**Background**

A consumer brand for garden and pool products wants a cordless pool cleaning robot, made for it under contract. Its customers own private pools and now either vacuum by hand or use robots with a cable that tangles. One person drops the robot in, fetches it out and empties it. It sells in the upper middle of the market: cost matters, but less than reliability under water.

**Goals**

- Scrub and vacuum floor, walls and waterline in pools up to 3.4 m deep.
- Cover a 100 m² floor on one charge, with at least one hour at full power.
- Cross drain covers and sharp step edges without stranding.
- Draw at least 15 m³/h of water through the filter and hold back particles of 200 microns.
- Hold 2.5 litres or 1 kg of debris, and keep it in when suction stops.
- Let the user empty it without turning the robot over.
- Let the user change a wheel with hand tools, without opening sealed electronics.

**Constraints**

- 30,000 a year.
- At most 430 mm wide, 540 mm long and 270 mm high; at most 11 kg dry.
- Lifted by one hand while still holding water: 150 N on the grip. It must drain by itself.
- 25.2 V battery supply; 100 W of motor rating in total.
- IP68 at full depth (0.34 bar).
- A 12 mm test finger must not reach the turning suction parts from outside.
- Chlorinated or salt water, and storage in full sun.

**Design reasoning**

**What the pool asks**

Three load cases set the structure. At 3.4 m the water presses on everything sealed with 0.34 bar. Out of the water the robot hangs from one hand: 9.8 kg plus about 5 kg of trapped water is 145 N, so the 150 N in the brief is realistic. On a wall it has to hold itself up with what the suction and drive can give.

The 100 W go mostly to suction: two pump motors of 40 W and two drive motors of 10 W. Seven lithium-ion cells in series give 25.2 V. At 1.7 A for each pump and 0.6 A for each drive the robot draws 4.6 A. A pack of 4.6 Ah would just last the hour when new and fail the brief as it ages, so I take 7.5 Ah, which gives 7.5 / 4.6 = 1.6 h.

**Over the step edge**

I start with four 160 mm wheels, 315 mm between axles. With one wheel pair on a step and the other on its riser, at 45 degrees, the edge stands 44 mm above the line between the axles. A belly that cleared it would sit 124 mm off the floor, and the intake has to be close to the floor. So the belly will touch, and what touches must drive.

A double-sided toothed belt therefore runs along each flank, 6 mm above the floor, between two pulleys 252 mm apart. An edge lifts it by about 1 mm onto a rail on the chassis, and its outer teeth pull the robot on. It moves at 0.19 m/s against 0.22 m/s at the tyres, so it slips a little when both touch.

The belt also carries power forward. A motor for every wheel and brush half, plus the pumps, would mean eight shafts through seals. One gearmotor a side, driving rear wheel, belt, front wheel and brush, leaves four with the pumps. It steers like a tank. A 17-tooth pinion drives a 51-tooth ring in the rear wheel, module 1.5, and an idler drives the same ring in the front one.

Each side gives 2.2 Nm at 27 rpm, or 6 W from a motor of 10. That is 27 N at the tread, against the 7 N that I estimate the robot weighs under water; what the brush takes of it has still to be measured. In a stall the peak is 5 Nm at the wheel and 131 N on a pinion tooth: 131 / (7.1 × 1.5 × 0.30) = 41 MPa. Acetal, which yields at about 65 MPa, stands that briefly, and the controller has to limit the current. At the rated 2.2 Nm it is 18 MPa, and how long wet teeth last at that needs an endurance run.

The brush turns the wheels' way at three times their speed. The tips of its 75 mm fins move at 0.31 m/s against the robot's 0.22, so they wipe the floor toward the intake at 0.09 m/s. In reverse they wipe away from it, so the robot cleans properly only when driving forward. I accept that to save two motors and their seals.

**The water's way through**

Water enters a 160 × 36 mm slot behind the brush, rises through a throat into the mesh basket, and leaves through two pumps in the tail. A silicone flap on the throat falls shut when the flow stops. The pumps see mostly filtered water; a little leaks past the intake's collar and the leads in the bulkhead.

One pump with the same swept area would need a 74 mm impeller on the centreline, where the battery lies. With two 52 mm impellers the motors fit on either side of the pack. At 2,800 rpm and 0.12 Nm each takes 35 W. I estimate 17 m³/h for both.

The vents lean so that the jets leave 36 degrees above the horizontal. Through about 3,100 mm² of open louvre, 4.7 kg/s leaves at 1.5 m/s and pushes back with 7 N: 5.7 N forward and 4.2 N onto the surface below. On a wall, forward is up.

A debris bag reached from below would make the user turn over a dripping 15 kg robot. The basket instead hangs under a dome and lifts out of the top with it. Fingers in the dome's recess raise a paddle that frees the latch, and go on to lift the basket. Its floor then swings open.

**Keeping four shafts dry**

Both gearmotors, both pump motors, the battery and the main board share one PC-ABS box with 4 mm walls, a 5 mm floor and a silicone gasket. At full depth about 29,000 mm² of lid carries 0.034 × 29,000 = 1 kN, which presses it onto its rim. Sixteen screws hold it.

Each shaft leaves through a turned aluminium head with two 8 × 16 × 5 lip seals and grease between them. The head holds seals and shaft support on one axis, which two separate mouldings would not, and it leads heat into the water. A relief valve lets gas out if a cell fails.

A leak sensor hangs from the main board between the gearmotors and ends 1 mm above the box's floor. The rib ahead of the battery has a gap on either side, so that water from all four shafts runs to this one place. An unbroken rib, 17 mm high, would hold back some 45 ml beside each pump before the sensor felt any.

Seven sealed sockets on the lid take the leads of sensors, keys, switch and charger. Those to the nose run along the chassis walls and drop into open notches in the bulkhead, so the shell comes off with the box shut. The power switch in the handle cuts the supply without the controller.

**Materials and making**

At 30,000 a year the large pieces are injection moulded. Chassis, shell, flanks and dome are ASA, for the sun, with walls of about 3 to 4 mm and draft for the mould. Where a hook or window would need a slide, a leaning blade of the mould forms it if the shape allows. Wheels, gears and bushes are acetal, which runs wet without grease; tyres are TPU and brush sleeves soft TPE. Axles, shafts and outside screws are stainless 316. Gearmotors, pump stators and rotors, bearings, shaft seals, belts, battery and connectors are bought.

**Putting it together and taking it apart**

The sealed box is built and closed first, and can be leak-tested alone. Axles, brushes and box go into the chassis, then ducts and tail panel, gears, belts, flanks and wheels. The shell comes down over all this; its leads are plugged in through a hatch in the deck. Foam blocks under the deck and in the dome keep the robot level in the water.

A wheel comes off with its snapped-on hub disc and one screw. A brush needs the front wheel off first. A new battery means removing the shell, the rear wheels and the tail panel and opening the box, which is a workshop job.

**Against the brief**

- Size: met. 386 mm over the hub trims, 488 mm from brush fins to tail cap, 243 mm high.
- Mass: met on the estimate of 9.8 kg; to be weighed.
- One hour at full power: met by calculation, 1.6 h with a new pack.
- 100 m² floor: to be tested. 0.22 m/s over 0.23 m of brush takes 33 minutes without overlap, which leaves time for a second pass and turns, but reaching every spot depends on how well the robot finds its way.
- Walls and waterline: missed by estimate with a kilogram of sand on board, otherwise to be tested, and the weakest point. The jets carry 5.7 of about 7 N; the tyres must hold the rest with a friction of 0.3 on wet tile. Both forces are estimates. A kilogram of sand adds about 6 N under water and would call for (13 − 5.7) / 4.2 = 1.7, and every 0.1 litre of the robot that rises above the waterline adds 1 N. By this sum the loaded robot slides down, so it needs stronger jets or another way to press it to the wall before release.
- Step edges and drain covers: to be tested. The belts cover the span between the wheels along each flank. Between them lie 291 mm of chassis floor, 15 mm up, that don't drive: a higher, narrower drain cover could lift the robot off its wheels. The buyer has to say how high covers stand, and the floor may need a drive there too.
- 15 m³/h: to be tested; 17 estimated, with a clean mesh.
- 200 microns: missed as drawn, and to be tested once mended. The mesh is 180 micron, but the basket stands on the intake's collar without a seal, and the bulkhead's notches stay open, millimetres wide. So do the air holes and the latch's slot in the deck, and there is play round the pinions in the side walls and between the basket and its floor. All these must be closed to such particles before release, and the air holes must still let air out. Still to be worked out are seals that close although the empty basket floats, stoppers that take the leads as the shell comes down, rings that the pinions can turn in, a mesh for the air holes and a cover under the slot. The model below has none of these.
- 2.5 litres: met, about 3. The 1 kg on the basket's floor catch, and the flap's closing: to be tested.
- Emptying without turning over: met.
- Wheel change: met.
- 150 N on the grip: to be tested, through handle, shell and screws.
- Draining: six slots in the nose and flapped slots in the tail; time to be tested.
- 25.2 V and 100 W: met.
- IP68 at 0.34 bar: to be tested. How far the box's lid and floor bend under their 1 kN, and whether the gasket follows, is still to be worked out. The lip seals are the parts that wear. The battery lies behind them, and a wet pack can catch fire, so its cell tabs and protection board are potted, and when the leak sensor is wet the controller stops the run and blocks charging. How little water trips it has to be tested too: on a wall the water lies at the tail, out of its reach until the robot is level again.
- Test finger: met. The widest louvre gap is 8.9 mm, and with the basket out the gap under the pump ducts is 9 mm.
- Water and sun: to be tested. Chlorine slowly attacks acetal, and in salt water the stainless nuts on the aluminium heads rely on the anodising. The dome is ASA, like the shell, because sunlight attacks PC-ABS; ASA is less tough, so a dropped basket has to be tested too. The sun also heats the battery in its dark, closed robot: the pack's temperature must be measured against the cell maker's storage limit, and if it is higher, the pack needs other cells or the shell a lighter colour.
- Cost: not costed.

design.py (build123d, millimetres) builds the pieces and their assembly, and ends with product, the parts list, where each made piece names the folder of its shop programs. Its other words: bodies: what moves as one, the first standing still; joins: how the copies of a body hold; joints: a tree, each at 0 in the pose drawn; couples: gears, screws, belts and cables; rolls: how it runs on the floor; cables: drawn only; order: each copy with the way it comes from, and how far; show: about six seconds of the product at work; along: threaded on before the wire is fixed; limbs: a latch, tab or flap that bends as part of its piece; carries: the load of its use; yearly: how many are made in a year; spec: the ratings, loads, sizes and flows of such a product; drives: what moves each axis; tools: tool points with their payload. Part 1 of 4:

FILE: design.py
"""Cordless pool cleaner: four wheels, two belts, a split brush, two pumps and a basket under a lift-off dome.

The nose points to -y and the robot's left side to +x.
"""
import math
from functools import cache

from build123d import *


# ---------------------------------------------------------------- sizes
WALL, SEAM, DRAFT = 3, 0.4, 0.7
SLOPE = math.tan(math.radians(DRAFT))
BLEND, RECESS_BLEND, ROOT = 1.7, 1, 0.8  # the radius of inside corners: between walls, in the two grips, and at the roots of ribs and bosses and behind faces that show
SHUT_OFF = 3.2  # the lean of a mould's blade where it shuts on the other half
SIDES = (1, -1)  # left, right
PILOT, CLEAR, BOSS_D = 2.8, 3.8, 7.5  # for 3.5 thread-forming screws
SMALL_PILOT, SMALL_CLEAR, SMALL_BOSS_D = 2.3, 3.2, 6.5  # for 2.9 thread-forming screws

# Wheels
AXLE_Y, AXLE_Z, WHEEL_D = 157.5, 80, 160
WHEEL_X, WHEEL_W, RIM_D = 156.7, 30.8, 147
LUGS, LUG_GAP, LUG_H = 30, 7.5, 3.5
DISC_X, DISC_D, DISC_T = 187.7, 148, 2.4
WHEEL_ANGLE = -84  # of the trim's lowest tip
TRIM_CORNERS = [(26.5, 3), (69, 0), (58, -16.5)]  # radius and angle: notch, tip and shoulder of a spoke
TRIM_PEG, DISC_HOOK = (16, -6), (38, -9)
WEB_Z, WEB_T, HEX_AF, HUB_END_X = 15, 3.5, 21, 181
AXLE_D, AXLE_X, AXLE_END_X, AXLE_BOSS_X = 12, 129.7, 182.8, 149.7
BUSH_D, BUSH_L, BUSH_FLANGE = 16, 10, 1.5

# Gears, belts and brushes
MODULE, SMALL_TEETH, RING_TEETH, BACKLASH = 1.5, 17, 51, 0.3
GEAR_X, GEAR_W, STUB_D, PLAY = 134.5, 7.5, 10, 0.3
SMALL_FACE = (-0.6, GEAR_W - 0.4)  # where the teeth of pinion and idlers start and end
IDLER_STUB_X, PULLEY_STUB_X = 139.3, 151.3
PULLEY_Y, PULLEY_Z, PULLEY_TEETH = 126, 33, 18
BELT_X, BELT_W, BELT_PITCH, BELT_TEETH, BELT_T, BELT_TOOTH = 145.5, 9, 8, 82, 1.4, 3.4  # a double-sided timing belt, HTD D8M-656
BELT_R = PULLEY_TEETH * BELT_PITCH / (2 * math.pi)
ROLLER_AT, ROLLER_D, ECCENTRIC_D, ECCENTRICITY, ECCENTRIC_ANGLE = (0, 46.5), 36, 20, 3, 7.5  # the belt's tensioner
TENSIONER_AF, TENSIONER_L = 9, 17.5  # its hexagonal stub
SKID_L, SKID_ROOT, SKID_T, SKID_RAMP = 204, 3.4, 2.2, (3, 1.1)  # the rail behind the belt's lower run: its thickness at the wall and between the runs
BRUSH_AT, BRUSH_D, BRUSH_X, BRUSH_L, FINS, FIN_ANGLE = (-207, 36), 75, 3.5, 120, 10, 0  # the fins reach 1.5 below the tyres; at rest two of them straddle the lowest point
SLEEVE_D, CORE_D, CORE_FLANGE = 51, 46, 2
SHAFT_D, SHAFT_FLAT = 8, 3  # the flat's distance from the axis, as on 8 mm gearmotor shafts
JOURNAL_D, JOURNAL_X, CLIP_XS, BRUSH_SHAFT_END = 5, 7.3, (127, 142.1), 145

# Chassis
SIDE_X, INNER_X, BAY_X, CHEEK_X = 133, 129.2, 130, 154.5
FLOOR_Z, FLOOR, ROOF_Z, BAY_Y, NOSE_Y = 15, 3.5, 79.5, -166, -232.8
TAIL_R, TAIL_Z, TAIL_LEAN = 78, 122, 36
CHEEK = [(-236, 78.6), (-233, 52), (-227, 34), (-218, 20.5), (-203, FLOOR_Z)]
NOSE_WALL_TOP = [(-160, 133), (-200, 134), (-218, 129), (-228, 115)]
TAPE_W, TAPE_GAP = 3, 2.6  # the foam tape between the suction chamber's walls and the shell
WALL_TAPE_H, BULKHEAD_TAPE_H = 3, 3.5  # both 4 high as bought and 2.6 under the shell; drawn partly squeezed
INTAKE_Y, INTAKE_L, INTAKE_W, STRIP_Y, STRIP_L = -55, 160, 36, -26, 170
COLLAR_WALL, COLLAR_LIP, COLLAR_PLAY = 1.9, 5, 0.3  # the intake's collar reaches into the basket's throat
BULKHEAD_Y, BULKHEAD_Z, CABLE_X, NOTCH_W, GROMMET_D = -117, 127.4, 128.3, 3.8, 12
NOSE_DRAINS = (-80, -48, -16, 16, 48, 80)
SHELL_TOWERS = [(112, -135, 117), (116.5, -20, 122)]  # x, y, top
BOX_TOWERS = [(118, 80), (119, 138)]
FLANK_SCREWS = [(-52, 74), (2, 76), (38, 112)]
SUPPORT_SCREWS = [(8, -225), (-8, -189)]
TAIL_SCREW, TAIL_BOSS_X, TAIL_EAR_T = (19, -13), 141, 2.5  # up the tail panel and behind its face
CAP_Z, CAP_D, CAP_PEG_Z = 92, 44, 117
DRAIN_X, DRAIN_W, DRAIN_Z, DRAIN_PEG_Z = 108, 35, (29, 57), 53

# Shell
HOOD_Z = 133
HANDLE = [(-73, -176), (-58, -214), (58, -214), (73, -176)]
HANDLE_Z, HANDLE_BLEND, HANDLE_SCREW = 94, 2, (36, -194)
FINGERS_W, FINGERS_Z = 84, 114  # the window under the handle's bar
SWITCH_AT, SWITCH_Z, SWITCH_TRAVEL, SHELF_X = (58, -188), 116, 1.5, 43.5  # on a shelf in the handle's left end
NOSE_WINDOW, NOSE_WINDOW_W, NOSE_WINDOW_H = (103, 107), 44, 25
SIDE_WINDOW, SIDE_WINDOW_W, SIDE_WINDOW_H = (27, 83), 31, 15
SENSOR_L, SIDE_SENSOR_X = 11, 146.6  # the side sensor stands on a shoulder, and its window on the sensor
PLATE = [(-101, -120), (-79, -171), (79, -171), (101, -120)]
PANEL_Y, PANEL_W, PANEL_L, PANEL_Z = -146, 136, 36, 109
PANEL_SCREW_X, PANEL_SCREW_Z, PANEL_BOARD_Z, PANEL_BOARD_SCREW_X, PANEL_GLAND_X = 78, 118.5, 123, 56, 43
WELL_W, WELL_L, WELL_Y, WELL_R = 215, 161, -21, 9.5
LEDGE_W, LEDGE_Z, SKIRT_T = 3.5, 131.3, 2.4  # round the well, for the basket's seal
DECK_COVER = [(-73, 68), (73, 68), (66, 118), (38, 160), (-38, 160), (-66, 118)]
DECK_SCREW, DECK_VENT, COVER_SCREW, COVER_SEAT_Z, COVER_PAD = (22, 178), (75, 108), (58, 96), 167, 3.2
HATCH_W, HATCH_L, HATCH_Y = 92, 40, 98  # under the deck cover, over the plugs
STRIKE_W, STRIKE_Y, STRIKE_Z, STRIKE_T = 26, 68.4, 176.3, 3  # the face and the underside of the lip that the dome's latch catches
VENT_X, VENT_UP, VENT_D, LOUVRES = 90, 31, 51, 4
TAIL_WINDOW = (137, 23)
TAIL_BEAD, TAIL_BEAD_W = [(0, 8), (72, 1)], 2.6  # the crease under the vents: half of its lower edge
GRIP_Y, GRIP_W, GRIP_L, GRIP_Z, GRIP_NOTCH = 39, 72, 34, 212, (28, 4)
PADDLE_W, PADDLE_Y, PADDLE_Z, PADDLE_LIFT = 56, 55.3, 232, 1.1  # of the dome's latch: its width, front edge and top
LEAF_YS, LEAF_T, LATCH_SCREW, LATCH_FOOT_Z, LATCH_SWING, ARM_W = (69, 77), 1.6, (18, 84.5), 224, 3.3, 20
BARB_FALL = 8  # the back of the latch's barb falls toward its tip by this angle

# Basket
BASKET_TOP, BASKET_FOOT = (104, -100, 58, 131), (98, -97, 34, 24.4)  # half width, front, rear, height
BASKET_WALL, BASKET_RAIL, BASKET_BAR, MESH_T = 2.8, 14, 6, 0.3
BASKET_FLOOR_Z, BASKET_HINGE, HINGE_X, THROAT_Z = 22, (41, 32), 89, 56
HINGE_PIN_SEAT, HINGE_EYE_D = 3.95, 4.3  # for grooved pins ISO 8740, 4 x 10
LUG_R, FLOOR_HEEL, FLOOR_SWING = 4.3, 4.6, 120  # the floor's heel meets the basket's lugs at this angle
HOOD_TOP_Z, DOME_SCREWS, DOME_SCREW_Z, CATCH_YS = 170, [(52, -32), (54, 28)], 215, (-60, 20)
FLAP_PEGS, FLAP_Y, FLAP_PEG_Y, FLAP_PEG_D = (-60, -20, 20, 60), -52, -20, 4
BASKET_SEAL_T, BASKET_SEAL_SQUEEZE = 1.5, 0.2

# Sealed box and what it holds
BOX_PLAN = [(100, 68), (100, 132), (112, 156), (112, 206)]  # inside, at the rim
BOX_Z, BOX_FLOOR, BOX_WALL, RIM_Z, RIM_W, LID_T = 19.5, 5, 4, 79, 7, 4
FLANGE_Z, GROOVE_AT, GROOVE_W, GROOVE_H = 74.6, 1.8, 3.2, 2.6
LID_SCREWS = [(28, 58), (84, 58), (110, 96), (111, 129.5), (122, 172), (116, 212), (72, 216), (24, 216)]
HUMP_X, HUMP_Y, HUMP_Z = 50, (72, 200), 112
MOTOR_X, MOTOR_D, MOTOR_L, MOTOR_SHAFT_L, MOTOR_PCD, GEARBOX = 92.5, 36, 76, 32, 28, 51
HEAD_FLANGE_D, HEAD_D, SNOUT_D, SNOUT_BORE = 35, 22, 20.5, 16.4  # the drive head, with a thread M22 x 1
HEAD_SEAT_X, HEAD_NUT_X, HEAD_THREAD_XS, SNOUT_X = 96.3, 103.4, (103, 109.5), 128.5
SEAL_X, SEAL_D, SEAL_W, SHAFT_HOLE_D = 103, 16, 5, 9
BATTERY, BATTERY_Y, BATTERY_Z, BATTERY_R, TRAY_T, TRAY_TOP, TRAY_RIB_H, PAD_X = (130, 68, 50), 168.4, 27.7, 8, 3.2, 62, 17, 55
BOARD, BOARD_Y, BOARD_Z, BOARD_SCREW = (92, 84), 154, 99, (41, 37)
PLUGS = {"sensors": (29, 119), "panel": (11, 119), "charger": (-11, 122), "battery": (0, 131), "gearmotor": (22, 130), "pump": (33, 141), "electrodes": (0, 143), "switch": (0, 119)}
SOCKETS = {"side sensor": (35, 84), "nose sensor": (23, 102), "panel": (11, 84), "switch": (0, 102), "charger": (-11, 84)}
ELECTRODE_AT, RELIEF_AT, CHARGING_LEAD_X = (62, 84), (-80, 104), -7.5
LEAK_SENSOR_AT, LEAK_SENSOR_W, LEAK_SENSOR_Z, LEAK_GAP = (11, 127.5), 7, BOX_Z + BOX_FLOOR + 1, (76, 84)  # the gap, on either side, is in the rib ahead of the battery's tray
PUMP_Y, DUCT_D, SHROUD_Z, SHROUD_EAR_R, SHROUD_EARS, SHROUD_RESTS = 184, 53, 92, 35, (225, 315), (35, 145)
DUCT_SEAL_T, DUCT_GAP = 3, 2  # the foam ring at the duct's mitre, and what it is squeezed to
IMPELLER_Z, IMPELLER_D, IMPELLER_HUB_D, BLADES, BLADE_PITCH, BLADE_START, BLADE_SWEEP = 95, 52, 15, 4, 48, 10, 68
CAN_Z, CAN_TOP_Z, CAN_EAR_R, CAN_EARS, CAN_HOLE_R, CAN_HOLES = 34.5, 69, 25, (140, 300), 13.7, (220, 40)
FAST_SEAT_D, FREE_SEAT_D, PUMP_SHAFT_D = 15.985, 16.03, 8.005  # for 688 bearings, 8 x 16 x 5: N7 in the can, F7 in the head, k5 on the shaft
ROTOR_SEAT_D, TRACK_D, PUMP_END_D, PUMP_FLAT = 10, 7.95, 7, 2.75  # the bearing slides over the seals' track, and the seals over the end
NOSE_D, NOSE_Z, NOSE_TOP, NOSE_GROOVE = 29.8, 76.4, 91, (27, 78.7, 2.65)  # of the pump head; the groove is for an O-ring 27 x 2
STATOR_D, STATOR_Z, STATOR_H, ROTOR_D, BEARING_ZS, PUMP_SEAL_Z = 36, 46, 20, 20, (37.5, 73.2), 80.5


# ---------------------------------------------------------------- places
def polar(r, angle, centre=(0, 0)):
    return centre[0] + r * math.cos(math.radians(angle)), centre[1] + r * math.sin(math.radians(angle))


def bearing_to(a, b):
    return math.degrees(math.atan2(b[1] - a[1], b[0] - a[0]))


def between(ring, gear, way):
    """The centre of a small gear that meshes with a wheel's ring and with another small gear."""
    a, b, c = MODULE * (RING_TEETH + SMALL_TEETH) / 2, MODULE * SMALL_TEETH, math.dist(ring, gear)
    return polar(a, bearing_to(ring, gear) + way * math.degrees(math.acos((a * a + c * c - b * b) / (2 * a * c))), ring)


def meshed(driver, angle, teeth, follower):
    """The angle at which a small gear stands in mesh with its driver."""
    way = bearing_to(driver, follower)
    return way + 180 + (180 + (way - angle) * teeth) / SMALL_TEETH


def clocked(angle, wanted, count):
    """Of the angles at which a small gear meshes, the one that brings one of count teeth or fins nearest to wanted."""
    return min((angle + 360 * k / SMALL_TEETH for k in range(SMALL_TEETH)), key=lambda a: abs(math.remainder(a - wanted, 360 / count)))


def on_side(side, x, at, angle=0):
    """A place on the left or right side whose z points outward."""
    return Location(Plane((side * x, *at), x_dir=(0, *polar(1, angle)), z_dir=(side, 0, 0)))


def both(points):
    return [(side * p[0], *p[1:]) for p in points for side in SIDES]


SENSOR_SOCKETS = both([SOCKETS["side sensor"], SOCKETS["nose sensor"]])
BOX_SOCKETS = SENSOR_SOCKETS + [SOCKETS[lead] for lead in ("panel", "switch", "charger")]
MOTOR_HOLES = [polar(MOTOR_PCD / 2, a) for a in range(45, 360, 90)]
TENSIONERS = [on_side(s, SIDE_X, ROLLER_AT, ECCENTRIC_ANGLE) for s in SIDES]
FRONT, REAR = (-AXLE_Y, AXLE_Z), (AXLE_Y, AXLE_Z)
FRONT_PULLEY, REAR_PULLEY = (-PULLEY_Y, PULLEY_Z), (PULLEY_Y, PULLEY_Z)
PINION_AT, IDLER_AT, BRUSH_IDLER_AT = between(REAR, REAR_PULLEY, -1), between(FRONT, FRONT_PULLEY, 1), between(FRONT, BRUSH_AT, 1)
PINION_ANGLE, IDLER_ANGLE, BRUSH_IDLER_ANGLE = (meshed(ring, WHEEL_ANGLE, RING_TEETH, at) for ring, at in ((REAR, PINION_AT), (FRONT, IDLER_AT), (FRONT, BRUSH_IDLER_AT)))
REAR_PULLEY_ANGLE = clocked(meshed(PINION_AT, PINION_ANGLE, SMALL_TEETH, REAR_PULLEY), -90 - 180 / PULLEY_TEETH, PULLEY_TEETH)
FRONT_PULLEY_ANGLE = clocked(meshed(IDLER_AT, IDLER_ANGLE, SMALL_TEETH, FRONT_PULLEY), -90, PULLEY_TEETH)
BRUSH_ANGLE = clocked(meshed(BRUSH_IDLER_AT, BRUSH_IDLER_ANGLE, SMALL_TEETH, BRUSH_AT), FIN_ANGLE, 1)
TAIL_Y = AXLE_Y + TAIL_R
TAIL = Plane((0, TAIL_Y, TAIL_Z), x_dir=(-1, 0, 0), z_dir=(0, *polar(1, TAIL_LEAN)))
VENT = TAIL.origin + TAIL.y_dir * VENT_UP
ELBOW = VENT - TAIL.z_dir * (VENT.Y - PUMP_Y) / TAIL.z_dir.Y
TAIL_SCREW_AT = tuple(TAIL.from_local_coords((0, *TAIL_SCREW)))[1:]
MITRE = Plane(ELBOW, z_dir=TAIL.z_dir + Vector(0, 0, 1))
FACING_REAR = Plane((0, 0, 0), x_dir=(-1, 0, 0), z_dir=(0, 1, 0))


def inner_x(z):
    """The inside of the chassis wall at this height."""
    return INNER_X + (z - FLOOR_Z - FLOOR) * math.tan(math.radians(0.55))


# ---------------------------------------------------------------- features
def peg(d, z0, z1, at=(0, 0), draft=DRAFT):
    """A round boss or hole, d across at z0, that narrows toward z1."""
    far = d / 2 - abs(z1 - z0) * math.tan(math.radians(draft))
    base = Plane((*at, z0), z_dir=(0, 0, z1 - z0))
    return Solid.make_cone(d / 2, far, abs(z1 - z0), base) if draft else Solid.make_cylinder(d / 2, abs(z1 - z0), base)


def hole(d, z0, z1, at=(0, 0)):
    return peg(d, z0, z1, at, 0)


def pilot(d, mouth, end, at=(0, 0)):
    """The cored hole of a thread-forming screw."""
    return peg(d + 0.1, mouth, end, at, 0.55)


def spun(*points):
    """A section of radii and heights, revolved about z. A third number rounds that corner."""
    face = Face(Wire.make_polygon([(r, 0, z) for r, z, *_ in points]))
    for r, z, radius in (point for point in points if len(point) == 3):
        face = face.fillet_2d(radius, [face.vertices().sort_by_distance((r, 0, z))[0]])
    return Solid.revolve(face, 360, Axis.Z)


def rounded(room, radius, where):
    """A room whose edges are rounded: they are the inside corners of the walls round it. where picks them by their middle."""
    return room.solid().fillet(radius, [edge for edge in room.edges() if where(edge @ 0.5)])


def inside_corners(part, where=lambda point: True):
    """The edges at which two faces meet in a sharp inside corner; where picks them by their middle."""
    seen, corners = {}, []
    for face in part.faces():
        for edge in face.edges():
            other, middle = seen.setdefault(edge, face), edge @ 0.5
            if other is not face and where(middle) and face.normal_at(middle).cross(edge % 0.5).dot(other.normal_at(middle)) > 0.6:
                corners.append(edge)
    return corners


def outline(points, radius=0):
    face = Face(Wire.make_polygon(points))
    face = face if face.normal_at().Z > 0 else -face
    return face.fillet_2d(radius, face.vertices()) if radius else face


def oblong(w, h, radius=0, at=(0, 0)):
    return outline([(at[0] + a * w / 2, at[1] + b * h / 2) for a, b in ((-1, -1), (1, -1), (1, 1), (-1, 1))], radius)


def hexagon(across_flats):
    return outline([polar(across_flats / math.sqrt(3), a) for a in range(0, 360, 60)])


def grown(face, by):
    return Face(face.outer_wire().offset_2d(by, Kind.INTERSECTION)) if by else face


def block(face, z0, z1, draft=DRAFT):
    """An outline at z0, drawn to z1, where it is smaller by the draft."""
    if not draft:
        return Solid.extrude(Pos(0, 0, z0) * face, (0, 0, z1 - z0))
    far = grown(face, -abs(z1 - z0) * math.tan(math.radians(draft)))
    return Solid.make_loft([Pos(0, 0, z0) * face.outer_wire(), Pos(0, 0, z1) * far.outer_wire()], ruled=True)


def blade(w, y0, y1, z0, z1, lean=0.55):
    """A blade of the mould, w wide at z0. Its side at y0 forms a hook that tapers like it, and has this lean; its other sides shut on the other half."""
    span = 2 * abs(y1 - y0)
    return (block(oblong(w, span, at=(0, y0)), z0, z1, SHUT_OFF) & block(oblong(2 * w, span, at=(0, y1)), z0, z1, lean)).solid()


def tower(at, foot, top):
    """A hollow post, and its bore: a screw goes up through it from below."""
    post = peg(14.6, top, foot + 1, at, -DRAFT)
    return post, [peg(10, top - 3, foot - 1, at, -DRAFT), hole(CLEAR, top - 4, top + 1, at)]


def keyed(d=SHAFT_D, flat=SHAFT_FLAT):
    """The section of a shaft with a flat."""
    half = math.sqrt(d * d / 4 - flat * flat)
    return Face(Wire([Edge.make_three_point_arc((flat, half), (-d / 2, 0), (flat, -half)), Edge.make_line((flat, -half), (flat, half))]))


def two_flats(d=SHAFT_D, flat=SHAFT_FLAT):
    """The section of a shaft with two opposite flats."""
    return (Face(Wire.make_circle(d / 2)) & oblong(2 * flat, 2 * d)).face()


def gear(teeth):
    """Involute teeth of 20 degrees; one of them points along x."""
    pitch_r = MODULE * teeth / 2
    base_r, root_r, tip_r = pitch_r * math.cos(math.radians(20)), pitch_r - 1.25 * MODULE, pitch_r + MODULE
    involute = lambda r: math.degrees(math.tan(math.acos(base_r / r)) - math.acos(base_r / r))
    half = lambda r: 90 / teeth - math.degrees(BACKLASH / 4 / pitch_r) + involute(pitch_r) - involute(r)
    low_r, step = max(base_r, root_r + 0.4), 360 / teeth
    flank = [(r, half(r)) for r in (low_r, pitch_r, tip_r)]
    foot = half(low_r) + math.degrees(0.25 / root_r)
    edges = []
    for a in (k * step for k in range(teeth)):
        rising, falling = [polar(r, a - h) for r, h in flank], [polar(r, a + h) for r, h in flank[::-1]]
        edges += [Edge.make_line(polar(root_r, a - foot), rising[0]), Edge.make_three_point_arc(*rising), Edge.make_line(rising[-1], falling[0]),
                  Edge.make_three_point_arc(*falling), Edge.make_line(falling[-1], polar(root_r, a + foot)), Edge.make_line(polar(root_r, a + foot), polar(root_r, a + step - foot))]
    return Face(Wire(edges))


# ---------------------------------------------------------------- sculpted panels
# Each panel is a net of control points. A row runs from the middle of the robot to its left edge; the right half is its mirror.
SHELL_NET = [
    [(0, -236, 79), (40, -236, 79), (78, -236, 79), (104, -236, 79), (122, -236, 79), (135, -236, 79), (143, -236, 79), (148, -236, 79), (152, -236, 79), (154.5, -235.5, 79)],
    [(0, -235.5, 90), (40, -235.5, 90), (78, -235.5, 90), (104, -235.5, 90), (122, -235.5, 90), (135, -235.5, 90), (143, -235.5, 90), (148, -235.5, 90), (152, -235.5, 90), (155, -235, 90)],
    [(0, -234.5, 105), (40, -234.5, 105), (78, -234.5, 105), (104, -234.5, 106), (122, -234.5, 106), (135, -234.5, 106), (143, -234.5, 106), (148, -234.5, 106), (152, -234.5, 106), (155.7, -234, 106)],
    [(0, -232, 119), (40, -232, 119), (78, -232, 120), (104, -233, 122), (122, -233, 123), (135, -233, 124), (143, -233, 124), (148, -233, 124), (153, -233, 123), (156.3, -233, 122)],
    [(0, -221, 126), (40, -221, 126), (78, -222, 127), (104, -223, 130), (124, -223, 134), (142, -223, 139), (152, -223, 141), (160, -223, 142), (171, -223, 141), (174, -222, 139)],
    [(0, -200, 131), (40, -200, 131), (78, -200, 131), (108, -200, 133), (132, -200, 140), (153, -201, 156), (159, -201, 161), (165, -201, 161), (186, -201, 160), (188.5, -198.5, 155.5)],
    [(0, -178, 133), (40, -178, 133), (80, -178, 133), (112, -177, 133), (134, -175, 139), (153, -174, 161), (159, -174, 169), (165, -174, 169), (188, -174, 169), (189.5, -173, 163.5)],
    [(0, -150, 133), (42, -150, 133), (84, -150, 133), (115, -150, 133), (135, -147, 137), (153, -144, 160), (159, -143, 169), (165, -143, 169), (188, -143, 169), (189.5, -143.5, 163.5)],
    [(0, -122, 133), (44, -122, 133), (88, -122, 133), (118, -122, 133), (136, -120, 134), (153, -116, 151), (159, -113, 158), (165, -112, 158), (186, -112, 158), (188, -114, 153.5)],
    [(0, -100, 133), (44, -100, 133), (88, -100, 133), (118, -100, 133), (136, -98, 133), (150, -96, 138), (158, -94, 142), (166, -93, 143), (181, -92, 142), (184, -93, 137.5)],
    [(0, -80, 133), (42, -80, 133), (84, -80, 133), (112, -80, 133), (128, -80, 133), (138, -80, 134), (144, -79, 134), (149, -78, 134), (154, -76, 134), (156, -74, 130)],
    [(0, -52, 135), (40, -52, 135), (78, -52, 135), (104, -52, 135), (118, -52, 135), (126, -52, 135), (131, -52, 135), (135, -52, 135), (139, -52, 134), (141, -51, 130)],
    [(0, -15, 146), (40, -15, 146), (78, -15, 146), (104, -15, 145), (119, -15, 142), (128, -15, 139), (133, -15, 138), (137, -15, 137), (142, -15, 136), (144, -15, 132)],
    [(0, 30, 160), (40, 30, 160), (78, 30, 160), (104, 30, 159), (121, 30, 154), (134, 30, 149), (141, 30, 146), (146, 30, 144), (152, 30, 142), (154, 30, 138)],
    [(0, 75, 167), (38, 75, 167), (74, 75, 167), (102, 75, 167), (124, 75, 163), (142, 75, 159), (153, 75, 156), (160, 75, 154), (167, 75, 152), (169, 75, 147)],
    [(0, 110, 168), (34, 110, 168), (68, 110, 169), (96, 110, 171), (122, 110, 168), (146, 110, 166), (162, 110, 165), (173, 110, 164), (183, 110, 162), (185, 110, 155)],
    [(0, 142, 166), (30, 142, 166), (62, 142, 170), (90, 142, 175), (118, 142, 171), (146, 142, 169), (165, 142, 172), (177, 142, 174), (188, 142, 173), (189.5, 142, 164.5)],
    [(0, 176, 160), (28, 176, 160), (56, 172, 167), (87, 168, 181), (114, 170, 170), (144, 174, 167), (165, 175, 171), (177, 176, 173), (188, 176, 172), (189.5, 175, 163.5)],
    [(0, 203, 153), (28, 203, 153), (55, 196, 161), (87, 182, 189), (112, 191, 168), (143, 197, 162), (164, 201, 162), (176, 204, 163), (187, 204, 162), (188.5, 201, 154)],
    [(0, 220, 150), (30, 220, 149), (53, 214, 156), (87, 189, 191), (112, 206, 167), (143, 212, 159), (164, 216, 154), (175, 219, 152), (186, 219, 151), (187.5, 215, 145)],
    [(0, 223, 146), (30, 223, 145), (53, 217, 152), (87, 193, 187), (112, 209, 163), (143, 215, 155), (164, 219, 150), (175, 222, 148), (185, 222, 147), (186.5, 218, 141.5)],
]
# The flank below its seam with the shell: rows from top to bottom, each from the front arch to the rear arch.
FLANK_SEAM = (0.452, 0.785)  # where the seam starts and ends along the shell's edge
FLANK_NET = [
    [(178, -85, 124), (163, -74, 122), (147, -52, 120), (147, -15, 119), (154, 30, 123), (165, 68, 133), (179, 92, 141), (184, 100, 143)],
    [(171, -77, 108), (163, -66, 106), (160, -46, 105), (161, -15, 105), (160, 25, 105), (161, 54, 107), (170, 73, 111), (180, 77, 114)],
    [(165, -72, 84), (161, -62, 84), (160, -44, 84), (160, -15, 84), (160, 25, 84), (160, 52, 84), (165, 66, 84), (177, 72, 84)],
    [(162, -75, 54), (160, -64, 54), (160, -44, 54), (160, -15, 54), (160, 25, 54), (160, 54, 54), (163, 68, 54), (174, 75, 54)],
    [(160, -88, 30), (160, -74, 30), (160, -50, 30), (160, -15, 30), (160, 28, 30), (160, 60, 30), (161, 79, 30), (168, 88, 30)],
    [(159, -103, 15), (159, -84, 15), (159, -55, 15), (159, -15, 15), (159, 30, 15), (159, 64, 15), (160, 88, 15), (163, 103, 15)],
]
# The dome, from the lip of its chin over the beak to its tail.
DOME_NET = [
    [(0, -119, 136.5), (24, -119, 136.5), (48, -119, 136.5), (70, -119, 136.5), (86, -119, 136.5), (96, -119, 136.5), (102, -119, 136.5)],
    [(0, -107, 139), (28, -106, 139), (55, -103, 139), (78, -99, 139), (94, -98, 138.5), (104, -101, 138), (109, -104, 137)],
    [(0, -100, 151), (30, -98, 151), (58, -91, 151), (83, -79, 150), (102, -74, 146), (112, -80, 140), (117, -85, 137)],
    [(0, -123, 165), (29, -121, 165), (57, -110, 165), (83, -89, 165), (102, -65, 159), (117, -62, 146), (124, -67, 137)],
    [(0, -145, 170), (28, -143, 170), (56, -131, 171), (80, -107, 174), (102, -61, 170), (121, -48, 151), (128, -51, 137.5)],
    [(0, -139, 186), (28, -137, 186), (54, -126, 187), (77, -101, 188), (100, -53, 184), (122, -35, 157), (131, -36, 139)],
    [(0, -111, 210), (28, -109, 210), (56, -100, 208), (79, -79, 204), (100, -37, 194), (122, -19, 162), (132, -20, 141)],
    [(0, -66, 232), (30, -65, 232), (62, -59, 229), (82, -47, 222), (100, -17, 200), (120, -3, 169), (130, -4, 144.5)],
    [(0, -10, 244), (30, -10, 244), (66, -8, 242), (83, -4, 235), (100, 8, 205), (117, 16, 174), (126, 16, 150.5)],
    [(0, 45, 243), (28, 45, 243), (64, 44, 241), (79, 42, 235), (96, 40, 206), (112, 38, 179), (121, 38, 158)],
    [(0, 94, 234), (25, 94, 234), (56, 92, 233), (69, 88, 229), (88, 76, 204), (106, 64, 180), (115, 60, 164)],
    [(0, 142, 219), (18, 142, 219), (41, 141, 218), (52, 137, 214), (68, 126, 195), (84, 115, 181), (91, 110, 174)],
    [(0, 184, 196), (12, 184, 196), (28, 183, 195), (36, 180, 192), (45, 172, 182), (54, 163, 176), (58, 160, 173)],
    [(0, 212, 170), (8, 212, 170), (18, 211, 169), (23, 210, 168), (28, 206, 165), (32, 202, 161.5), (34, 200, 159)],
    [(0, 220, 153), (5, 220, 153), (10, 220, 153), (14, 220, 153), (18, 219.5, 153), (21, 219, 153), (23, 218.5, 153)],
]
BEAK_SEAM, DOME_SEAM = 0.278, 0.75  # where the chin meets the cap, and the cap the tail, along the dome


def curve(points, t):
    """The point at t, 0 to 1, on the cubic B-spline of these control points."""
    spans = len(points) - 3
    k = min(max(int(t * spans), 0), spans - 1)
    knots = [min(max(i, 0), spans) / spans for i in range(k - 2, k + 4)]
    p = points[k:k + 4]
    for r in (1, 2, 3):
        shares = [(t - knots[i + r - 1]) / (knots[i + 3] - knots[i + r - 1]) for i in range(4 - r)]
        p = [tuple(a + (b - a) * s for a, b in zip(p[i], p[i + 1])) for i, s in enumerate(shares)]
    return p[0]


def sculpted(net):
    """The surface of a net and its mirror: u runs from the right edge to the left, v from front to rear."""
    columns = list(zip(*([(-x, y, z) for x, y, z in row[:0:-1]] + row for row in net)))
    row_at = cache(lambda v: [curve(column, v) for column in columns])
    return lambda u, v: Vector(curve(row_at(v), u))


shell_skin, dome_skin = sculpted(SHELL_NET), sculpted(DOME_NET)


def normal(skin, u, v, step=1e-4):
    return (skin(u + step, v) - skin(u - step, v)).cross(skin(u, v + step) - skin(u, v - step)).normalized()


def sunk(skin, depth):
    """The surface that lies this deep under a skin."""
    return lambda u, v: skin(u, v) - normal(skin, u, v) * depth


def flank_skin(u, v):
    """The left flank: u runs from the front arch to the rear arch, v from the sill up to the seam."""
    along = FLANK_SEAM[0] + (FLANK_SEAM[1] - FLANK_SEAM[0]) * u
    edge, under = shell_skin(1, along), sunk(shell_skin, WALL + SEAM)(1, along)
    top = (edge.X - SEAM, under.Y, under.Z - SEAM)
    return Vector(curve([curve(row, u) for row in FLANK_NET[::-1]] + [top], v))


def steps(a, b, count):
    return [a + (b - a) * i / count for i in range(count + 1)]


def lofted(skin, us, vs):
    """One face lofted through sections of a skin."""
    return Shell.make_loft([Wire([Edge.make_spline([skin(u, v) for u in us], parameters=us)]) for v in vs]).face()


def panel(outside, inside, us, vs, inner_vs=None):
    """A wall between two skins, closed along its four edges."""
    faces = [lofted(outside, us, vs), lofted(inside, us, inner_vs or vs)]
    rims = [Face.make_surface_from_curves(a, b) for a, b in zip(faces[0].edges(), faces[1].edges())]
    return Solid(Shell(faces + rims)).fix()


def spot(skin, axes, a, b, u=0.5, v=0.5):
    """The point of a skin, and its normal, whose two coordinates named by axes are a and b."""
    pick = lambda p: (getattr(p, axes[0]) - a, getattr(p, axes[1]) - b)
    for _ in range(40):
        (e, f), (eu, fu), (ev, fv) = pick(skin(u, v)), pick(skin(u + 1e-4, v)), pick(skin(u, v + 1e-4))
        det = ((eu - e) * (fv - f) - (ev - e) * (fu - f)) / 1e-4
        du, dv = (f * (ev - e) - e * (fv - f)) / det, (e * (fu - f) - f * (eu - e)) / det
        u, v = u + max(-0.05, min(0.05, du)), v + max(-0.05, min(0.05, dv))
    return skin(u, v), normal(skin, u, v)


def up_to(skin, axes, a, b, solid):
    """A boss, cut off in the middle of the wall that it grows from."""
    point, way = spot(skin, axes, a, b)
    return solid.split(Plane(point - way * WALL / 2, z_dir=way), Keep.BOTTOM)


def below(skin, us, vs):
    """The room under the middle of a wall."""
    return Solid.extrude(lofted(sunk(skin, WALL / 2), us, vs), (0, 0, -90))


# ---------------------------------------------------------------- chassis
def across(face, half):
    """A side view, drawn across the robot."""
    return Solid.extrude(Plane.YZ.offset(-half) * face, (2 * half, 0, 0))


def along(points):
    """A front view, drawn along the robot."""
    return Solid.extrude(Plane.XZ.offset(-300) * outline(points), (0, -600, 0))


def tail_point(r, z):
    return AXLE_Y + math.sqrt(r * r - (AXLE_Z - z) ** 2), z


def tail_top(depth):
    """The top edge of the rear wall, this far in from its outside."""
    return TAIL_Y - depth, TAIL_Z - 0.2 - depth * math.tan(math.radians(TAIL_LEAN))


SEALED_TOP = [(y, round(spot(sunk(shell_skin, WALL), "XY", SIDE_X - TAPE_W / 2, y, 0.7, 0.6)[0].Z - TAPE_GAP, 1)) for y in (206.6, 204, 195, *range(181, -120, -20))]  # the side walls follow the shell


def intake(grow=0):
    """The outline of the intake slot, of its collar and of the basket's throat."""
    return oblong(INTAKE_L + 2 * grow, INTAKE_W + 2 * grow, 4 + grow, (0, INTAKE_Y))


def saddle(side):
    """Three ribs that take the snout of a drive head, and so set its pinion to the gears"""
    (y, z), r, x, foot = PINION_AT, SNOUT_D / 2, side * (SNOUT_X - 2.5), FLOOR_Z + FLOOR
    lead_in = block(oblong(40, SNOUT_D + 3, at=(x, y)), z + 9.1, z + 4, 20)
    return [block(oblong(9, 2.8, at=(x, y)), foot, z - r, 0.55), *(block(oblong(9, 2.8, at=(x, y + s * (r + 1.1))), foot, z + 9, 0.55) - lead_in for s in SIDES)]


@cache
def chassis_tub():
    """The chassis between its side faces: all that the two mould halves form."""
    floor_top, inner_r = FLOOR_Z + FLOOR, TAIL_R - FLOOR
    with BuildSketch() as side_view:
        with BuildLine():
            ThreePointArc(*CHEEK[:3])
            ThreePointArc(*CHEEK[2:])
            Line(CHEEK[-1], tail_point(TAIL_R, FLOOR_Z))
            ThreePointArc(tail_point(TAIL_R, FLOOR_Z), tail_point(TAIL_R, 50), (TAIL_Y, AXLE_Z))
            Polyline((TAIL_Y, AXLE_Z), tail_top(0), tail_top(WALL - 0.4), *SEALED_TOP, *NOSE_WALL_TOP, (NOSE_Y + 0.5, ROOF_Z + FLOOR), (NOSE_Y, CHEEK[0][1]), CHEEK[0])
        make_face()
    with BuildSketch() as room:
        with BuildLine():
            FilletPolyline((-260, ROOF_Z + FLOOR), (BAY_Y + FLOOR - 1, ROOF_Z + FLOOR), (BAY_Y + FLOOR, 40), radius=16)
            FilletPolyline((BAY_Y + FLOOR, 40), (BAY_Y + FLOOR + 0.5, floor_top), tail_point(inner_r, floor_top), radius=4)
            ThreePointArc(tail_point(inner_r, floor_top), tail_point(inner_r, 50), tail_point(inner_r, AXLE_Z - 1))
            Polyline(tail_point(inner_r, AXLE_Z - 1), (TAIL_Y - FLOOR + 1.2, 200), (-260, 200), (-260, ROOF_Z + FLOOR))
        make_face()
    with BuildSketch() as bay:
        with BuildLine():
            FilletPolyline((-260, ROOF_Z), (BAY_Y - 1, ROOF_Z), (BAY_Y, 40), radius=13)
            FilletPolyline((BAY_Y, 40), (BAY_Y + 0.55, FLOOR_Z - 1), (BAY_Y + 14, FLOOR_Z - 1), radius=7)
            Polyline((BAY_Y + 14, FLOOR_Z - 1), (BAY_Y + 14, 0), (-260, 0), (-260, ROOF_Z))
        make_face()
    towers = [tower((x, y), FLOOR_Z, top) for x, y, top in both(SHELL_TOWERS)] + [tower(at, FLOOR_Z, RIM_Z - 12) for at in both(BOX_TOWERS)]
    half, front, rear, _ = BASKET_FOOT
    inside = across(room.face(), SIDE_X) & along([(s * inner_x(z), z) for s, z in ((1, 0), (1, 210), (-1, 210), (-1, 0))])
    mouth = across(bay.face(), SIDE_X) & along([(BAY_X + 0.3, -5), (BAY_X - 0.7, 90), (0.7 - BAY_X, 90), (-BAY_X - 0.3, -5)])
    with BuildPart() as tub:
        add(across(side_view.face(), SIDE_X))
        add(rounded(mouth, BLEND, lambda p: abs(p.X) > 1 and NOSE_Y < p.Y < BAY_Y + 13 and p.Z > 1), mode=Mode.SUBTRACT)
        # The bulkhead parts the nose from the suction chamber; cables pass through its notches
        rooms = inside - block(oblong(2 * SIDE_X + 9, 4, at=(0, BULKHEAD_Y)), floor_top, 201, 0.55)
        notches = [block(oblong(NOTCH_W + 2, 10, at=(s * (CABLE_X + 1), BULKHEAD_Y)), BULKHEAD_Z + 1, BULKHEAD_Z - 7, 1) for s in SIDES]
        add([rounded(part, BLEND, lambda p: p.Y > NOSE_Y and p.Z < 199 and (abs(p.X) > 1 or abs(p.Y - BULKHEAD_Y) < 3)) for part in rooms.solids()], mode=Mode.SUBTRACT)
        add([cut & inside for cut in (block(oblong(2 * SIDE_X, 10, at=(0, BULKHEAD_Y)), BULKHEAD_Z, 199, 0), *notches)], mode=Mode.SUBTRACT)
        add([post for post, _ in towers])
        add([block(oblong(SIDE_X - 6.5 - abs(x), 2.8, at=(math.copysign(SIDE_X + abs(x) + 4.5, x) / 2, y)), floor_top, top - 6, 0.55) for x, y, top in both([*SHELL_TOWERS, *((*at, RIM_Z - 12) for at in BOX_TOWERS)])])
        # Collar that the basket stands on, and ribs that guide it
        add([block(intake(COLLAR_WALL + 2.6), floor_top, BASKET_FLOOR_Z), block(intake(COLLAR_WALL), BASKET_FLOOR_Z, BASKET_FLOOR_Z + COLLAR_LIP, 6)])
        add([block(oblong(SIDE_X - half - 4, 2.2, at=(s * (SIDE_X + half + 1) / 2, y)), floor_top, 42) for s in SIDES for y in (-78, 12)])
        add([block(oblong(2.2, length, at=(s * 60, y + length / 2)), floor_top, 34) for s in SIDES for y, length in ((BULKHEAD_Y, front - 1.2 - BULKHEAD_Y), (BASKET_HINGE[0] + 5, 14))])
        add(saddle(1) + saddle(-1))
        # Ribs under the sealed box and under the basket
        add([block(oblong(2, 120, at=(x, 134)), floor_top, BOX_Z, 0) for x in (-80, -28, 28, 80)])
        add([block(oblong(INTAKE_L, 2, at=(0, y)), floor_top, BASKET_FLOOR_Z - 0.5) for y in (-88, 0, 24)])
        # Bosses on the roof of the brush bay
        add([peg(BOSS_D + 0.5, ROOF_Z + FLOOR, HANDLE_Z - WALL, at) for at in both([HANDLE_SCREW])] + [peg(BOSS_D, ROOF_Z + FLOOR, ROOF_Z + 11, at) for at in SUPPORT_SCREWS])
        add([bore for _, bores in towers for bore in bores], mode=Mode.SUBTRACT)
        fillet(inside_corners(tub.part, lambda p: NOSE_Y + 1 < p.Y < TAIL_Y - 9 and p.Z < BULKHEAD_Z - 7.5), ROOT)
        add([pilot(PILOT, HANDLE_Z - WALL, ROOF_Z - 1, at) for at in both([HANDLE_SCREW])] + [pilot(PILOT, ROOF_Z, HANDLE_Z, at) for at in SUPPORT_SCREWS], mode=Mode.SUBTRACT)
        add(block(intake(0.3), FLOOR_Z - 1, BASKET_FLOOR_Z + COLLAR_LIP + 1, 2), mode=Mode.SUBTRACT)
        # The nose drains through the floor, ahead of the bulkhead
        add([block(oblong(24, 4, 1.5, (x, BULKHEAD_Y - 6)), FLOOR_Z - 1, floor_top + 1, 2) for x in NOSE_DRAINS], mode=Mode.SUBTRACT)
        add(block(oblong(STRIP_L + 0.4, 2, at=(0, STRIP_Y)), FLOOR_Z - 1, floor_top + 1, 0), mode=Mode.SUBTRACT)
    return tub.part


def guard(points, wall):
    """A curved wall that stands out from the chassis's side: arcs through the points, and as much again inside."""
    edges = [Edge.make_three_point_arc(*points[k:k + 3]) for k in range(0, len(points) - 2, 2)]
    ways = [edge.tangent_at(t) for edge in edges for t in (0, 0.5)] + [edges[-1].tangent_at(1)]
    sections = []
    for x, less in ((SIDE_X, 0), (CHEEK_X, (CHEEK_X - SIDE_X) * SLOPE)):
        out, inside = ([Vector(x, p[0] - w.Y * depth, p[1] + w.X * depth) for p, w in zip(points, ways)] for depth in (less, wall - less))
        for row in (out, inside):
            row[0], row[-1] = row[0] + Vector(0, ways[0].X, ways[0].Y) * less, row[-1] - Vector(0, ways[-1].X, ways[-1].Y) * less
        arcs = [[Edge.make_three_point_arc(*row[k:k + 3]) for k in range(0, len(row) - 2, 2)] for row in (out, inside[::-1])]
        sections.append(Wire([*arcs[0], Edge.make_line(out[-1], inside[-1]), *arcs[1], Edge.make_line(inside[0], out[0])]))
    return Solid.make_loft(sections, ruled=True)


def skid():
    """The left belt's lower run slides on it when a step's edge presses it up, and so keeps clear of the upper run. Its ends lead the teeth in"""
    (run, rise), end, foot, tip = SKID_RAMP, SKID_L / 2, FLOOR_Z + 0.1, BELT_X + BELT_W
    half = [(end - run, foot), (end, foot + rise), (end, foot + 2 * SKID_ROOT)]
    section = [(SIDE_X, 0), (tip, 0), (tip, foot + SKID_T - BELT_W * SLOPE), (BELT_X, foot + SKID_T), (SIDE_X, foot + SKID_ROOT)]
    return Plane.YZ * block(outline(half + [(-y, z) for y, z in half[::-1]]), SIDE_X, tip) & along(section)


def tail_skin(depth):
    """All that lies outside the rear wall's face, and this deep into it."""
    r = TAIL_R - depth
    low, top = tail_point(r, 20), (TAIL_Y - depth, TAIL_Z + 10)
    edges = [Edge.make_three_point_arc(low, tail_point(r, 50), (AXLE_Y + r, AXLE_Z)), *Wire.make_polygon([(AXLE_Y + r, AXLE_Z), top, (260, top[1]), (260, low[1]), low], close=False).edges()]
    return across(Face(Wire(edges)), SIDE_X)


def from_rear(face, y0=190):
    return FACING_REAR * block(face, y0, 250, 0)


STUBS = [(IDLER_AT, IDLER_STUB_X), (BRUSH_IDLER_AT, IDLER_STUB_X), (FRONT_PULLEY, PULLEY_STUB_X), (REAR_PULLEY, PULLEY_STUB_X)]


def side_holes(side):
    """For the axles, the pinion's hub, the brush's bush, the sensor's grommet, and the screws of stubs, tail panel and flank"""
    holes = [(SNOUT_BORE + 0.8, PINION_AT), (12, BRUSH_AT), (GROMMET_D, SIDE_WINDOW), *((CLEAR, at) for at in FLANK_SCREWS)]
    cores = [(at, hole(d, INNER_X - 0.5, SIDE_X + 1)) for d, at in holes] + [(at, pilot(PILOT, end, INNER_X - 0.5)) for at, end in [*STUBS, (TAIL_SCREW_AT, TAIL_BOSS_X)]]
    cores += [(at, peg(AXLE_D - 0.5, AXLE_BOSS_X, INNER_X - 0.5, draft=0.55)) for at in (FRONT, REAR)]
    return [*(on_side(side, 0, at) * core for at, core in cores), TENSIONERS[SIDES.index(side)] * pilot(PILOT + 0.1, TENSIONER_L, INNER_X - 0.5 - SIDE_X, (ECCENTRICITY, 0))]


def tail_cuts():
    """The tail's panel line, the holes of its socket and cap, and the drains with the holes of their flaps."""
    low, high = DRAIN_Z
    border = outline([(-128, 24), (128, 24), (128, 108), (0, 117), (-128, 108)])
    border = border.fillet_2d(20, border.vertices().group_by(Axis.Y)[1])
    line = (from_rear((border - grown(border, -2)).face()) & tail_skin(0.7)) - Solid.make_box(300, 100, 61, Plane((-150, 180, 0)))
    return [line, *(FACING_REAR * hole(d, TAIL_Y - 5, 250, (0, z)) for d, z in ((12, CAP_Z), (3, CAP_PEG_Z))),
            *(from_rear(oblong(8, high - low - 13, 2, (s * DRAIN_X + k * 10.5, (low + high) / 2 - 3)), 208) for s in SIDES for k in (-1, 0, 1)),
            *(FACING_REAR * hole(3, 220, 250, (s * DRAIN_X + k * 10, DRAIN_PEG_Z)) for s in SIDES for k in SIDES)]


def cap_rim():
    """The bead round the tail cap, open at the top for its strap."""
    r = CAP_D / 2
    bead = Pos(0, CAP_Z, TAIL_Y) * spun((r + 0.4, -3), (r + 3.2, -3), (r + 3, 0), (r + 2, 1.2), (r + 0.7, 1.2))
    return FACING_REAR * (bead - block(oblong(21.4, 20, at=(0, CAP_Z + r)), TAIL_Y + 2, TAIL_Y - 4, 2))

def chassis_moulding():
    cheek = guard([(y + 0.1, z) for y, z in CHEEK[:4]] + [(CHEEK[4][0], FLOOR_Z + 0.1)], WALL + 0.3)
    rail, r = skid(), TAIL_R - 0.1
    wing = guard([tail_point(r, FLOOR_Z + 1), tail_point(r, 50), (AXLE_Y + r, AXLE_Z), (AXLE_Y + r - 0.02, 100), (AXLE_Y + r - 0.2, TAIL_Z - 2.6)], WALL + 0.3)
    gusset = outline([(9, 0), (29, 0), (29, 2), (16.5, 5.5), (14, AXLE_BOSS_X - SIDE_X - 2), (9, AXLE_BOSS_X - SIDE_X - 2)])
    gusset = Solid.extrude(Plane.XZ.offset(-2) * gusset, (0, -4, 0)) & block(oblong(80, 2.4), 0, 20)
    roots = [(FRONT, 30), (REAR, 30), (TAIL_SCREW_AT, BOSS_D), *((at, STUB_D) for at, _ in STUBS)]
    rims = [face.outer_wire() for face in chassis_tub().faces().filter_by(Plane.YZ).sort_by(SortBy.AREA)[-2:]]
    within = lambda p: abs(p.X) > SIDE_X - 0.01 and min(rim.distance_to(p) for rim in rims) > 2.5
    with BuildPart() as chassis:
        add(chassis_tub())
        add([cheek, wing, rail, cheek.mirror(Plane.YZ), wing.mirror(Plane.YZ), rail.mirror(Plane.YZ)])
        fillet([edge for edge in inside_corners(chassis.part, within) if edge.length > 2 * WALL], BLEND)
        # Axle bosses, and the stubs of the idlers and pulleys
        add([on_side(s, SIDE_X, at) * peg(20, 0, AXLE_BOSS_X - SIDE_X) for s in SIDES for at in (FRONT, REAR)])
        add([on_side(s, SIDE_X, at, a) * gusset for s in SIDES for at in (FRONT, REAR) for a in range(30, 360, 60)])
        add([on_side(s, SIDE_X, at) * peg(STUB_D, 0, end - SIDE_X, draft=0.5) for s in SIDES for at, end in STUBS])
        add([on_side(s, 0, TAIL_SCREW_AT) * peg(BOSS_D, SIDE_X, TAIL_BOSS_X) for s in SIDES])
        fillet(inside_corners(chassis.part, lambda p: abs(p.X) > SIDE_X - 0.01 and any(math.dist((p.Y, p.Z), at) < reach for at, reach in roots)), ROOT)
        add([place * Pos(ECCENTRICITY, 0) * block(hexagon(TENSIONER_AF), 0, TENSIONER_L, 0.55) for place in TENSIONERS])
        add(cap_rim())
        add(side_holes(1) + side_holes(-1) + tail_cuts(), mode=Mode.SUBTRACT)
    return chassis.part


def make_chassis():
    """The seats of the axles are reamed to size."""
    moulding = chassis_moulding()
    with BuildPart() as chassis:
        add(moulding)
        add([on_side(s, 0, at) * hole(AXLE_D, INNER_X, CHEEK_X) for s in SIDES for at in (FRONT, REAR)], mode=Mode.SUBTRACT)
    return chassis.part


def barb():
    """On the end of a soft stem, which is pulled through a 3 hole."""
    return spun((0, -3), (1.2, -3), (2.1, 0), (0, 0))


STEM_Y = tail_point(TAIL_R, DRAIN_PEG_Z)[0]  # where the drain flaps' stems enter the rear wall


def drain_flap_blank():
    low, high = DRAIN_Z
    with BuildPart() as flap:
        add(from_rear(oblong(DRAIN_W, high - low, 4, (0, (low + high) / 2))) & tail_skin(0))
        add(tail_skin(-1.5), mode=Mode.SUBTRACT)
        add([FACING_REAR * hole(3.1, STEM_Y - 4.8, STEM_Y + 0.8, (k * 10, DRAIN_PEG_Z)) for k in SIDES])
    return flap.part


def make_drain_flap():
    """Lies on the tail's drain slots, and lets the water out when the robot is lifted. Two barbed stems hold it."""
    with BuildPart() as flap:
        add(drain_flap_blank())
        add([FACING_REAR * (Pos(k * 10, DRAIN_PEG_Z, STEM_Y - 4.8) * barb()) for k in SIDES])
    return flap.part


def tail_cap_blank():
    r, strap = CAP_D / 2, CAP_PEG_Z - CAP_Z
    with BuildPart() as cap:
        add(spun((7.75, 0), (r, 0), (r, 1.5), (r - 3, 3.5), (13, 4), (11, 6), (0, 6), (0, 3.5), (3.2, 3.5), (3.2, -1.5), (4.3, -1.5), (4.8, -0.5), (4.8, 3.5), (7.75, 3.5)))
        add(block(oblong(20, 14, 2, (0, strap - 3)), 0, 2.4, 0))
        add(block(oblong(6, 28, 2.5), 3.8, 8, 8))
        add(hole(3.1, 0, -FLOOR, (0, strap)))
    return cap.part


def make_tail_cap():
    """It is stretched over the charging socket's flange and squeezed in its mouth; a barbed stem keeps it on the robot."""
    with BuildPart() as cap:
        add(tail_cap_blank())
        add(Pos(0, CAP_PEG_Z - CAP_Z, -FLOOR) * barb())
    return cap.part


STRIP_HALF = [(0.6, -14), (0.9, -6.5), (1.7, -3.7), (1.05, -3.7), (1.05, 0), (3.5, 0), (3.5, 2.4)]
STRIP_SECTION = [(-y, z) for y, z in STRIP_HALF[::-1]] + STRIP_HALF


def make_guide_strip():
    """A soft blade behind the intake slot, barbed under the floor"""
    with BuildPart() as strip:
        add(across(outline(STRIP_SECTION), STRIP_L / 2))
    return strip.part


def make_wall_seal():
    """Foam tape on a side wall. With those on bulkhead and tail panel, and the basket's seal, it shuts the suction chamber"""
    foot = SEALED_TOP[1:]
    with BuildPart() as tape:
        add(across(outline(foot + [(y, z + WALL_TAPE_H) for y, z in foot[::-1]]), TAPE_W / 2))
    return tape.part


def make_bulkhead_seal():
    """It ends at the notches, which stay open for the leads"""
    with BuildPart() as tape:
        add(block(oblong(2 * CABLE_X - NOTCH_W, TAPE_W), 0, BULKHEAD_TAPE_H, 0))
    return tape.part


DECK_FLOAT, DECK_FLOAT_Z = [(46, 122), (58, 108), (122, 108), (122, 151), (56, 151), (56, 194)], 162
DECK_FLOAT_RIDGE_Y, DECK_FLOAT_FALL, CHARGING_LEAD_Z = 136, 12, 147.5  # behind the ridge its top falls with the deck, by this angle


def make_deck_float():
    """Closed-cell foam over the battery and the motors, so that the robot lies level under water. The shell's screw wells hold it down"""
    step, bosses = HUMP_Z + 12, both([DECK_SCREW])
    with BuildPart() as foam:
        add(block(outline(DECK_FLOAT + [(-x, y) for x, y in DECK_FLOAT[::-1]], 6), HUMP_Z, DECK_FLOAT_Z, 1))
        add([cut for at in bosses for cut in (peg(BOSS_D + 2 * ROOT, HUMP_Z, HUMP_Z + 4, at, 30), peg(BOSS_D - 0.5, HUMP_Z, step, at), peg(15, DECK_FLOAT_Z, step, at, 1))], mode=Mode.SUBTRACT)
        add(block(oblong(4.2, 120, at=(CHARGING_LEAD_X, 152)), CHARGING_LEAD_Z - 2, DECK_FLOAT_Z + 1, -2), mode=Mode.SUBTRACT)  # for the charging lead
        split(bisect_by=Plane((0, DECK_FLOAT_RIDGE_Y, DECK_FLOAT_Z), z_dir=(0, *polar(1, 90 - DECK_FLOAT_FALL))), keep=Keep.BOTTOM)
    return foam.part


# ---------------------------------------------------------------- shell and panels
def hanging(skin, at, foot, d=BOSS_D, bore=PILOT + 0.1):
    """A hollow boss that hangs from a skin down to foot."""
    return up_to(skin, "XY", *at, peg(d, foot, foot + 50, at, -DRAFT) - peg(bore, foot, foot + 50, at, 0.55))


def sunk_well(at, foot):
    """A screw well in the shell: its wall, and its room."""
    return up_to(shell_skin, "XY", *at, peg(13, foot, 190, at, -DRAFT)), [peg(8.6, foot + WALL, 190, at, -DRAFT), hole(CLEAR, foot - 1, foot + 4, at)]


def nose_oval(grow=0):
    return oblong(NOSE_WINDOW_W + 2 * grow, NOSE_WINDOW_H + 2 * grow, NOSE_WINDOW_H / 2 - 1 + grow)


def nose_place(side):
    return Location(Plane((side * NOSE_WINDOW[0], -232, NOSE_WINDOW[1]), x_dir=(1, 0, 0), z_dir=(0, -1, 0)))


def well(grow=0):
    return oblong(WELL_W + 2 * grow, WELL_L + 2 * grow, WELL_R + grow, (0, WELL_Y))


def shelf(inset):
    """The room of the switch's shelf in the handle, or that under it."""
    return block(oblong(60, 80, at=(SHELF_X + inset + 30, SWITCH_AT[1])), HANDLE_Z - inset - 1, SWITCH_Z - inset, 4)


@cache
def shell_blank():
    """The top shell before its windows are cored."""
    handle, strike = outline(HANDLE, 9), oblong(STRIKE_W, 2 * STRIKE_T, 1, (0, STRIKE_Y + STRIKE_T))
    wells = [sunk_well(at, HUMP_Z + 12) for at in both([DECK_SCREW])] + [sunk_well((s * PANEL_SCREW_X, PANEL_Y), PANEL_SCREW_Z) for s in SIDES]
    with BuildPart() as shell:
        add(panel(shell_skin, sunk(shell_skin, WALL), steps(0, 1, 64), steps(0, 1 / 54, 3) + steps(0, 1, 54)[2:]))
        add([(block(grown(handle, WALL), HOOD_Z + 5, HANDLE_Z - WALL, 4) - shelf(WALL)) & below(shell_skin, steps(0.3, 0.7, 12), steps(0.13, 0.31, 12)),
             block(well(LEDGE_W + SKIRT_T), LEDGE_Z - WALL, 180, -DRAFT) & below(shell_skin, steps(0.22, 0.78, 18), steps(0.39, 0.73, 20)),
             block(strike, STRIKE_Z + STRIKE_T, 164.5, -0.55), *(wall for wall, _ in wells)])
        add([*(hanging(shell_skin, (x, y), top) for x, y, top in both(SHELL_TOWERS)), *(peg(SMALL_BOSS_D, COVER_SEAT_Z, COVER_SEAT_Z - 8, at) for at in both([COVER_SCREW]))])
        ledge = block(oblong(28, 4, 1, (0, HANDLE[0][1] - 0.4)), HANDLE_Z - 1, HANDLE_Z + 20, 1)
        add(block(handle, HOOD_Z + 5, HANDLE_Z, 4) - ledge - shelf(0), mode=Mode.SUBTRACT)
        top = shell.faces().sort_by(SortBy.AREA)[-2:].sort_by_distance((0, HANDLE[0][1] + 10, 200))[0]
        fillet(top.inner_wires()[0].edges(), HANDLE_BLEND)
        add([*(room for _, rooms in wells for room in rooms), block(well(LEDGE_W), LEDGE_Z, 180, -DRAFT), block(well(), LEDGE_Z + 1, LEDGE_Z - WALL - 1, 1),
             block(oblong(PANEL_W + 4, PANEL_L + 4, 8, (0, PANEL_Y)), HOOD_Z + 2, HOOD_Z - 5, 1), hole(12.2, SWITCH_Z - WALL, SWITCH_Z, SWITCH_AT)], mode=Mode.SUBTRACT)
        # Inside corners: round the well's ledge, in the handle, and where pockets and bosses meet the underside
        fillet(inside_corners(shell.part, lambda p: abs(p.Z - LEDGE_Z) < 0.01), ROOT)
        fillet(inside_corners(shell.part, lambda p: p.Y < HANDLE[0][1] and (p.Z < HANDLE_Z + 0.01 or p.Z < SWITCH_Z + 0.01 and p.X > SHELF_X)), RECESS_BLEND)
        underside = shell.faces().sort_by(SortBy.AREA)[-2:].sort_by_distance((0, HANDLE[0][1] + 10, 0))[0]
        fillet(inside_corners(shell.part, lambda p: underside.distance_to(p) < 0.01), ROOT)
        # Under the dome: two holes that let the air out of the tail, the hatch, and the seats of its cover
        add([*(hole(5, 160, 180, at) for at in both([DECK_VENT])), block(oblong(HATCH_W, HATCH_L, 8, (0, HATCH_Y)), 172, 160, 1),
             *(cut for at in both([COVER_SCREW]) for cut in (hole(8.3, COVER_SEAT_Z, 175, at), pilot(SMALL_PILOT, COVER_SEAT_Z, COVER_SEAT_Z - 9, at)))], mode=Mode.SUBTRACT)
        # Screw holes and drain slots in the handle's floor
        add([*(hole(CLEAR, HANDLE_Z - 4, HANDLE_Z + 1, at) for at in both([HANDLE_SCREW])),
             *(block(oblong(4, 14, 1.5, (x, HANDLE_SCREW[1] - 3)), HANDLE_Z - 4, HANDLE_Z + 1, 0) for x in (-24, -8, 8, 24))], mode=Mode.SUBTRACT)
    return shell.part


def shell_undercuts():
    """The window through which the fingers hook under the handle's bar, and the pocket under the strike's lip"""
    return [block(oblong(FINGERS_W, 10, 2, (0, HANDLE[1][1])), HANDLE_Z - WALL - 1, FINGERS_Z, SHUT_OFF), blade(STRIKE_W - 7, STRIKE_Y + 3.2, STRIKE_Y - 1.4, 160, STRIKE_Z)]


def nose_cores(reach=12):
    return [nose_place(s) * block(nose_oval(-0.35), -8, reach, -1) for s in SIDES]
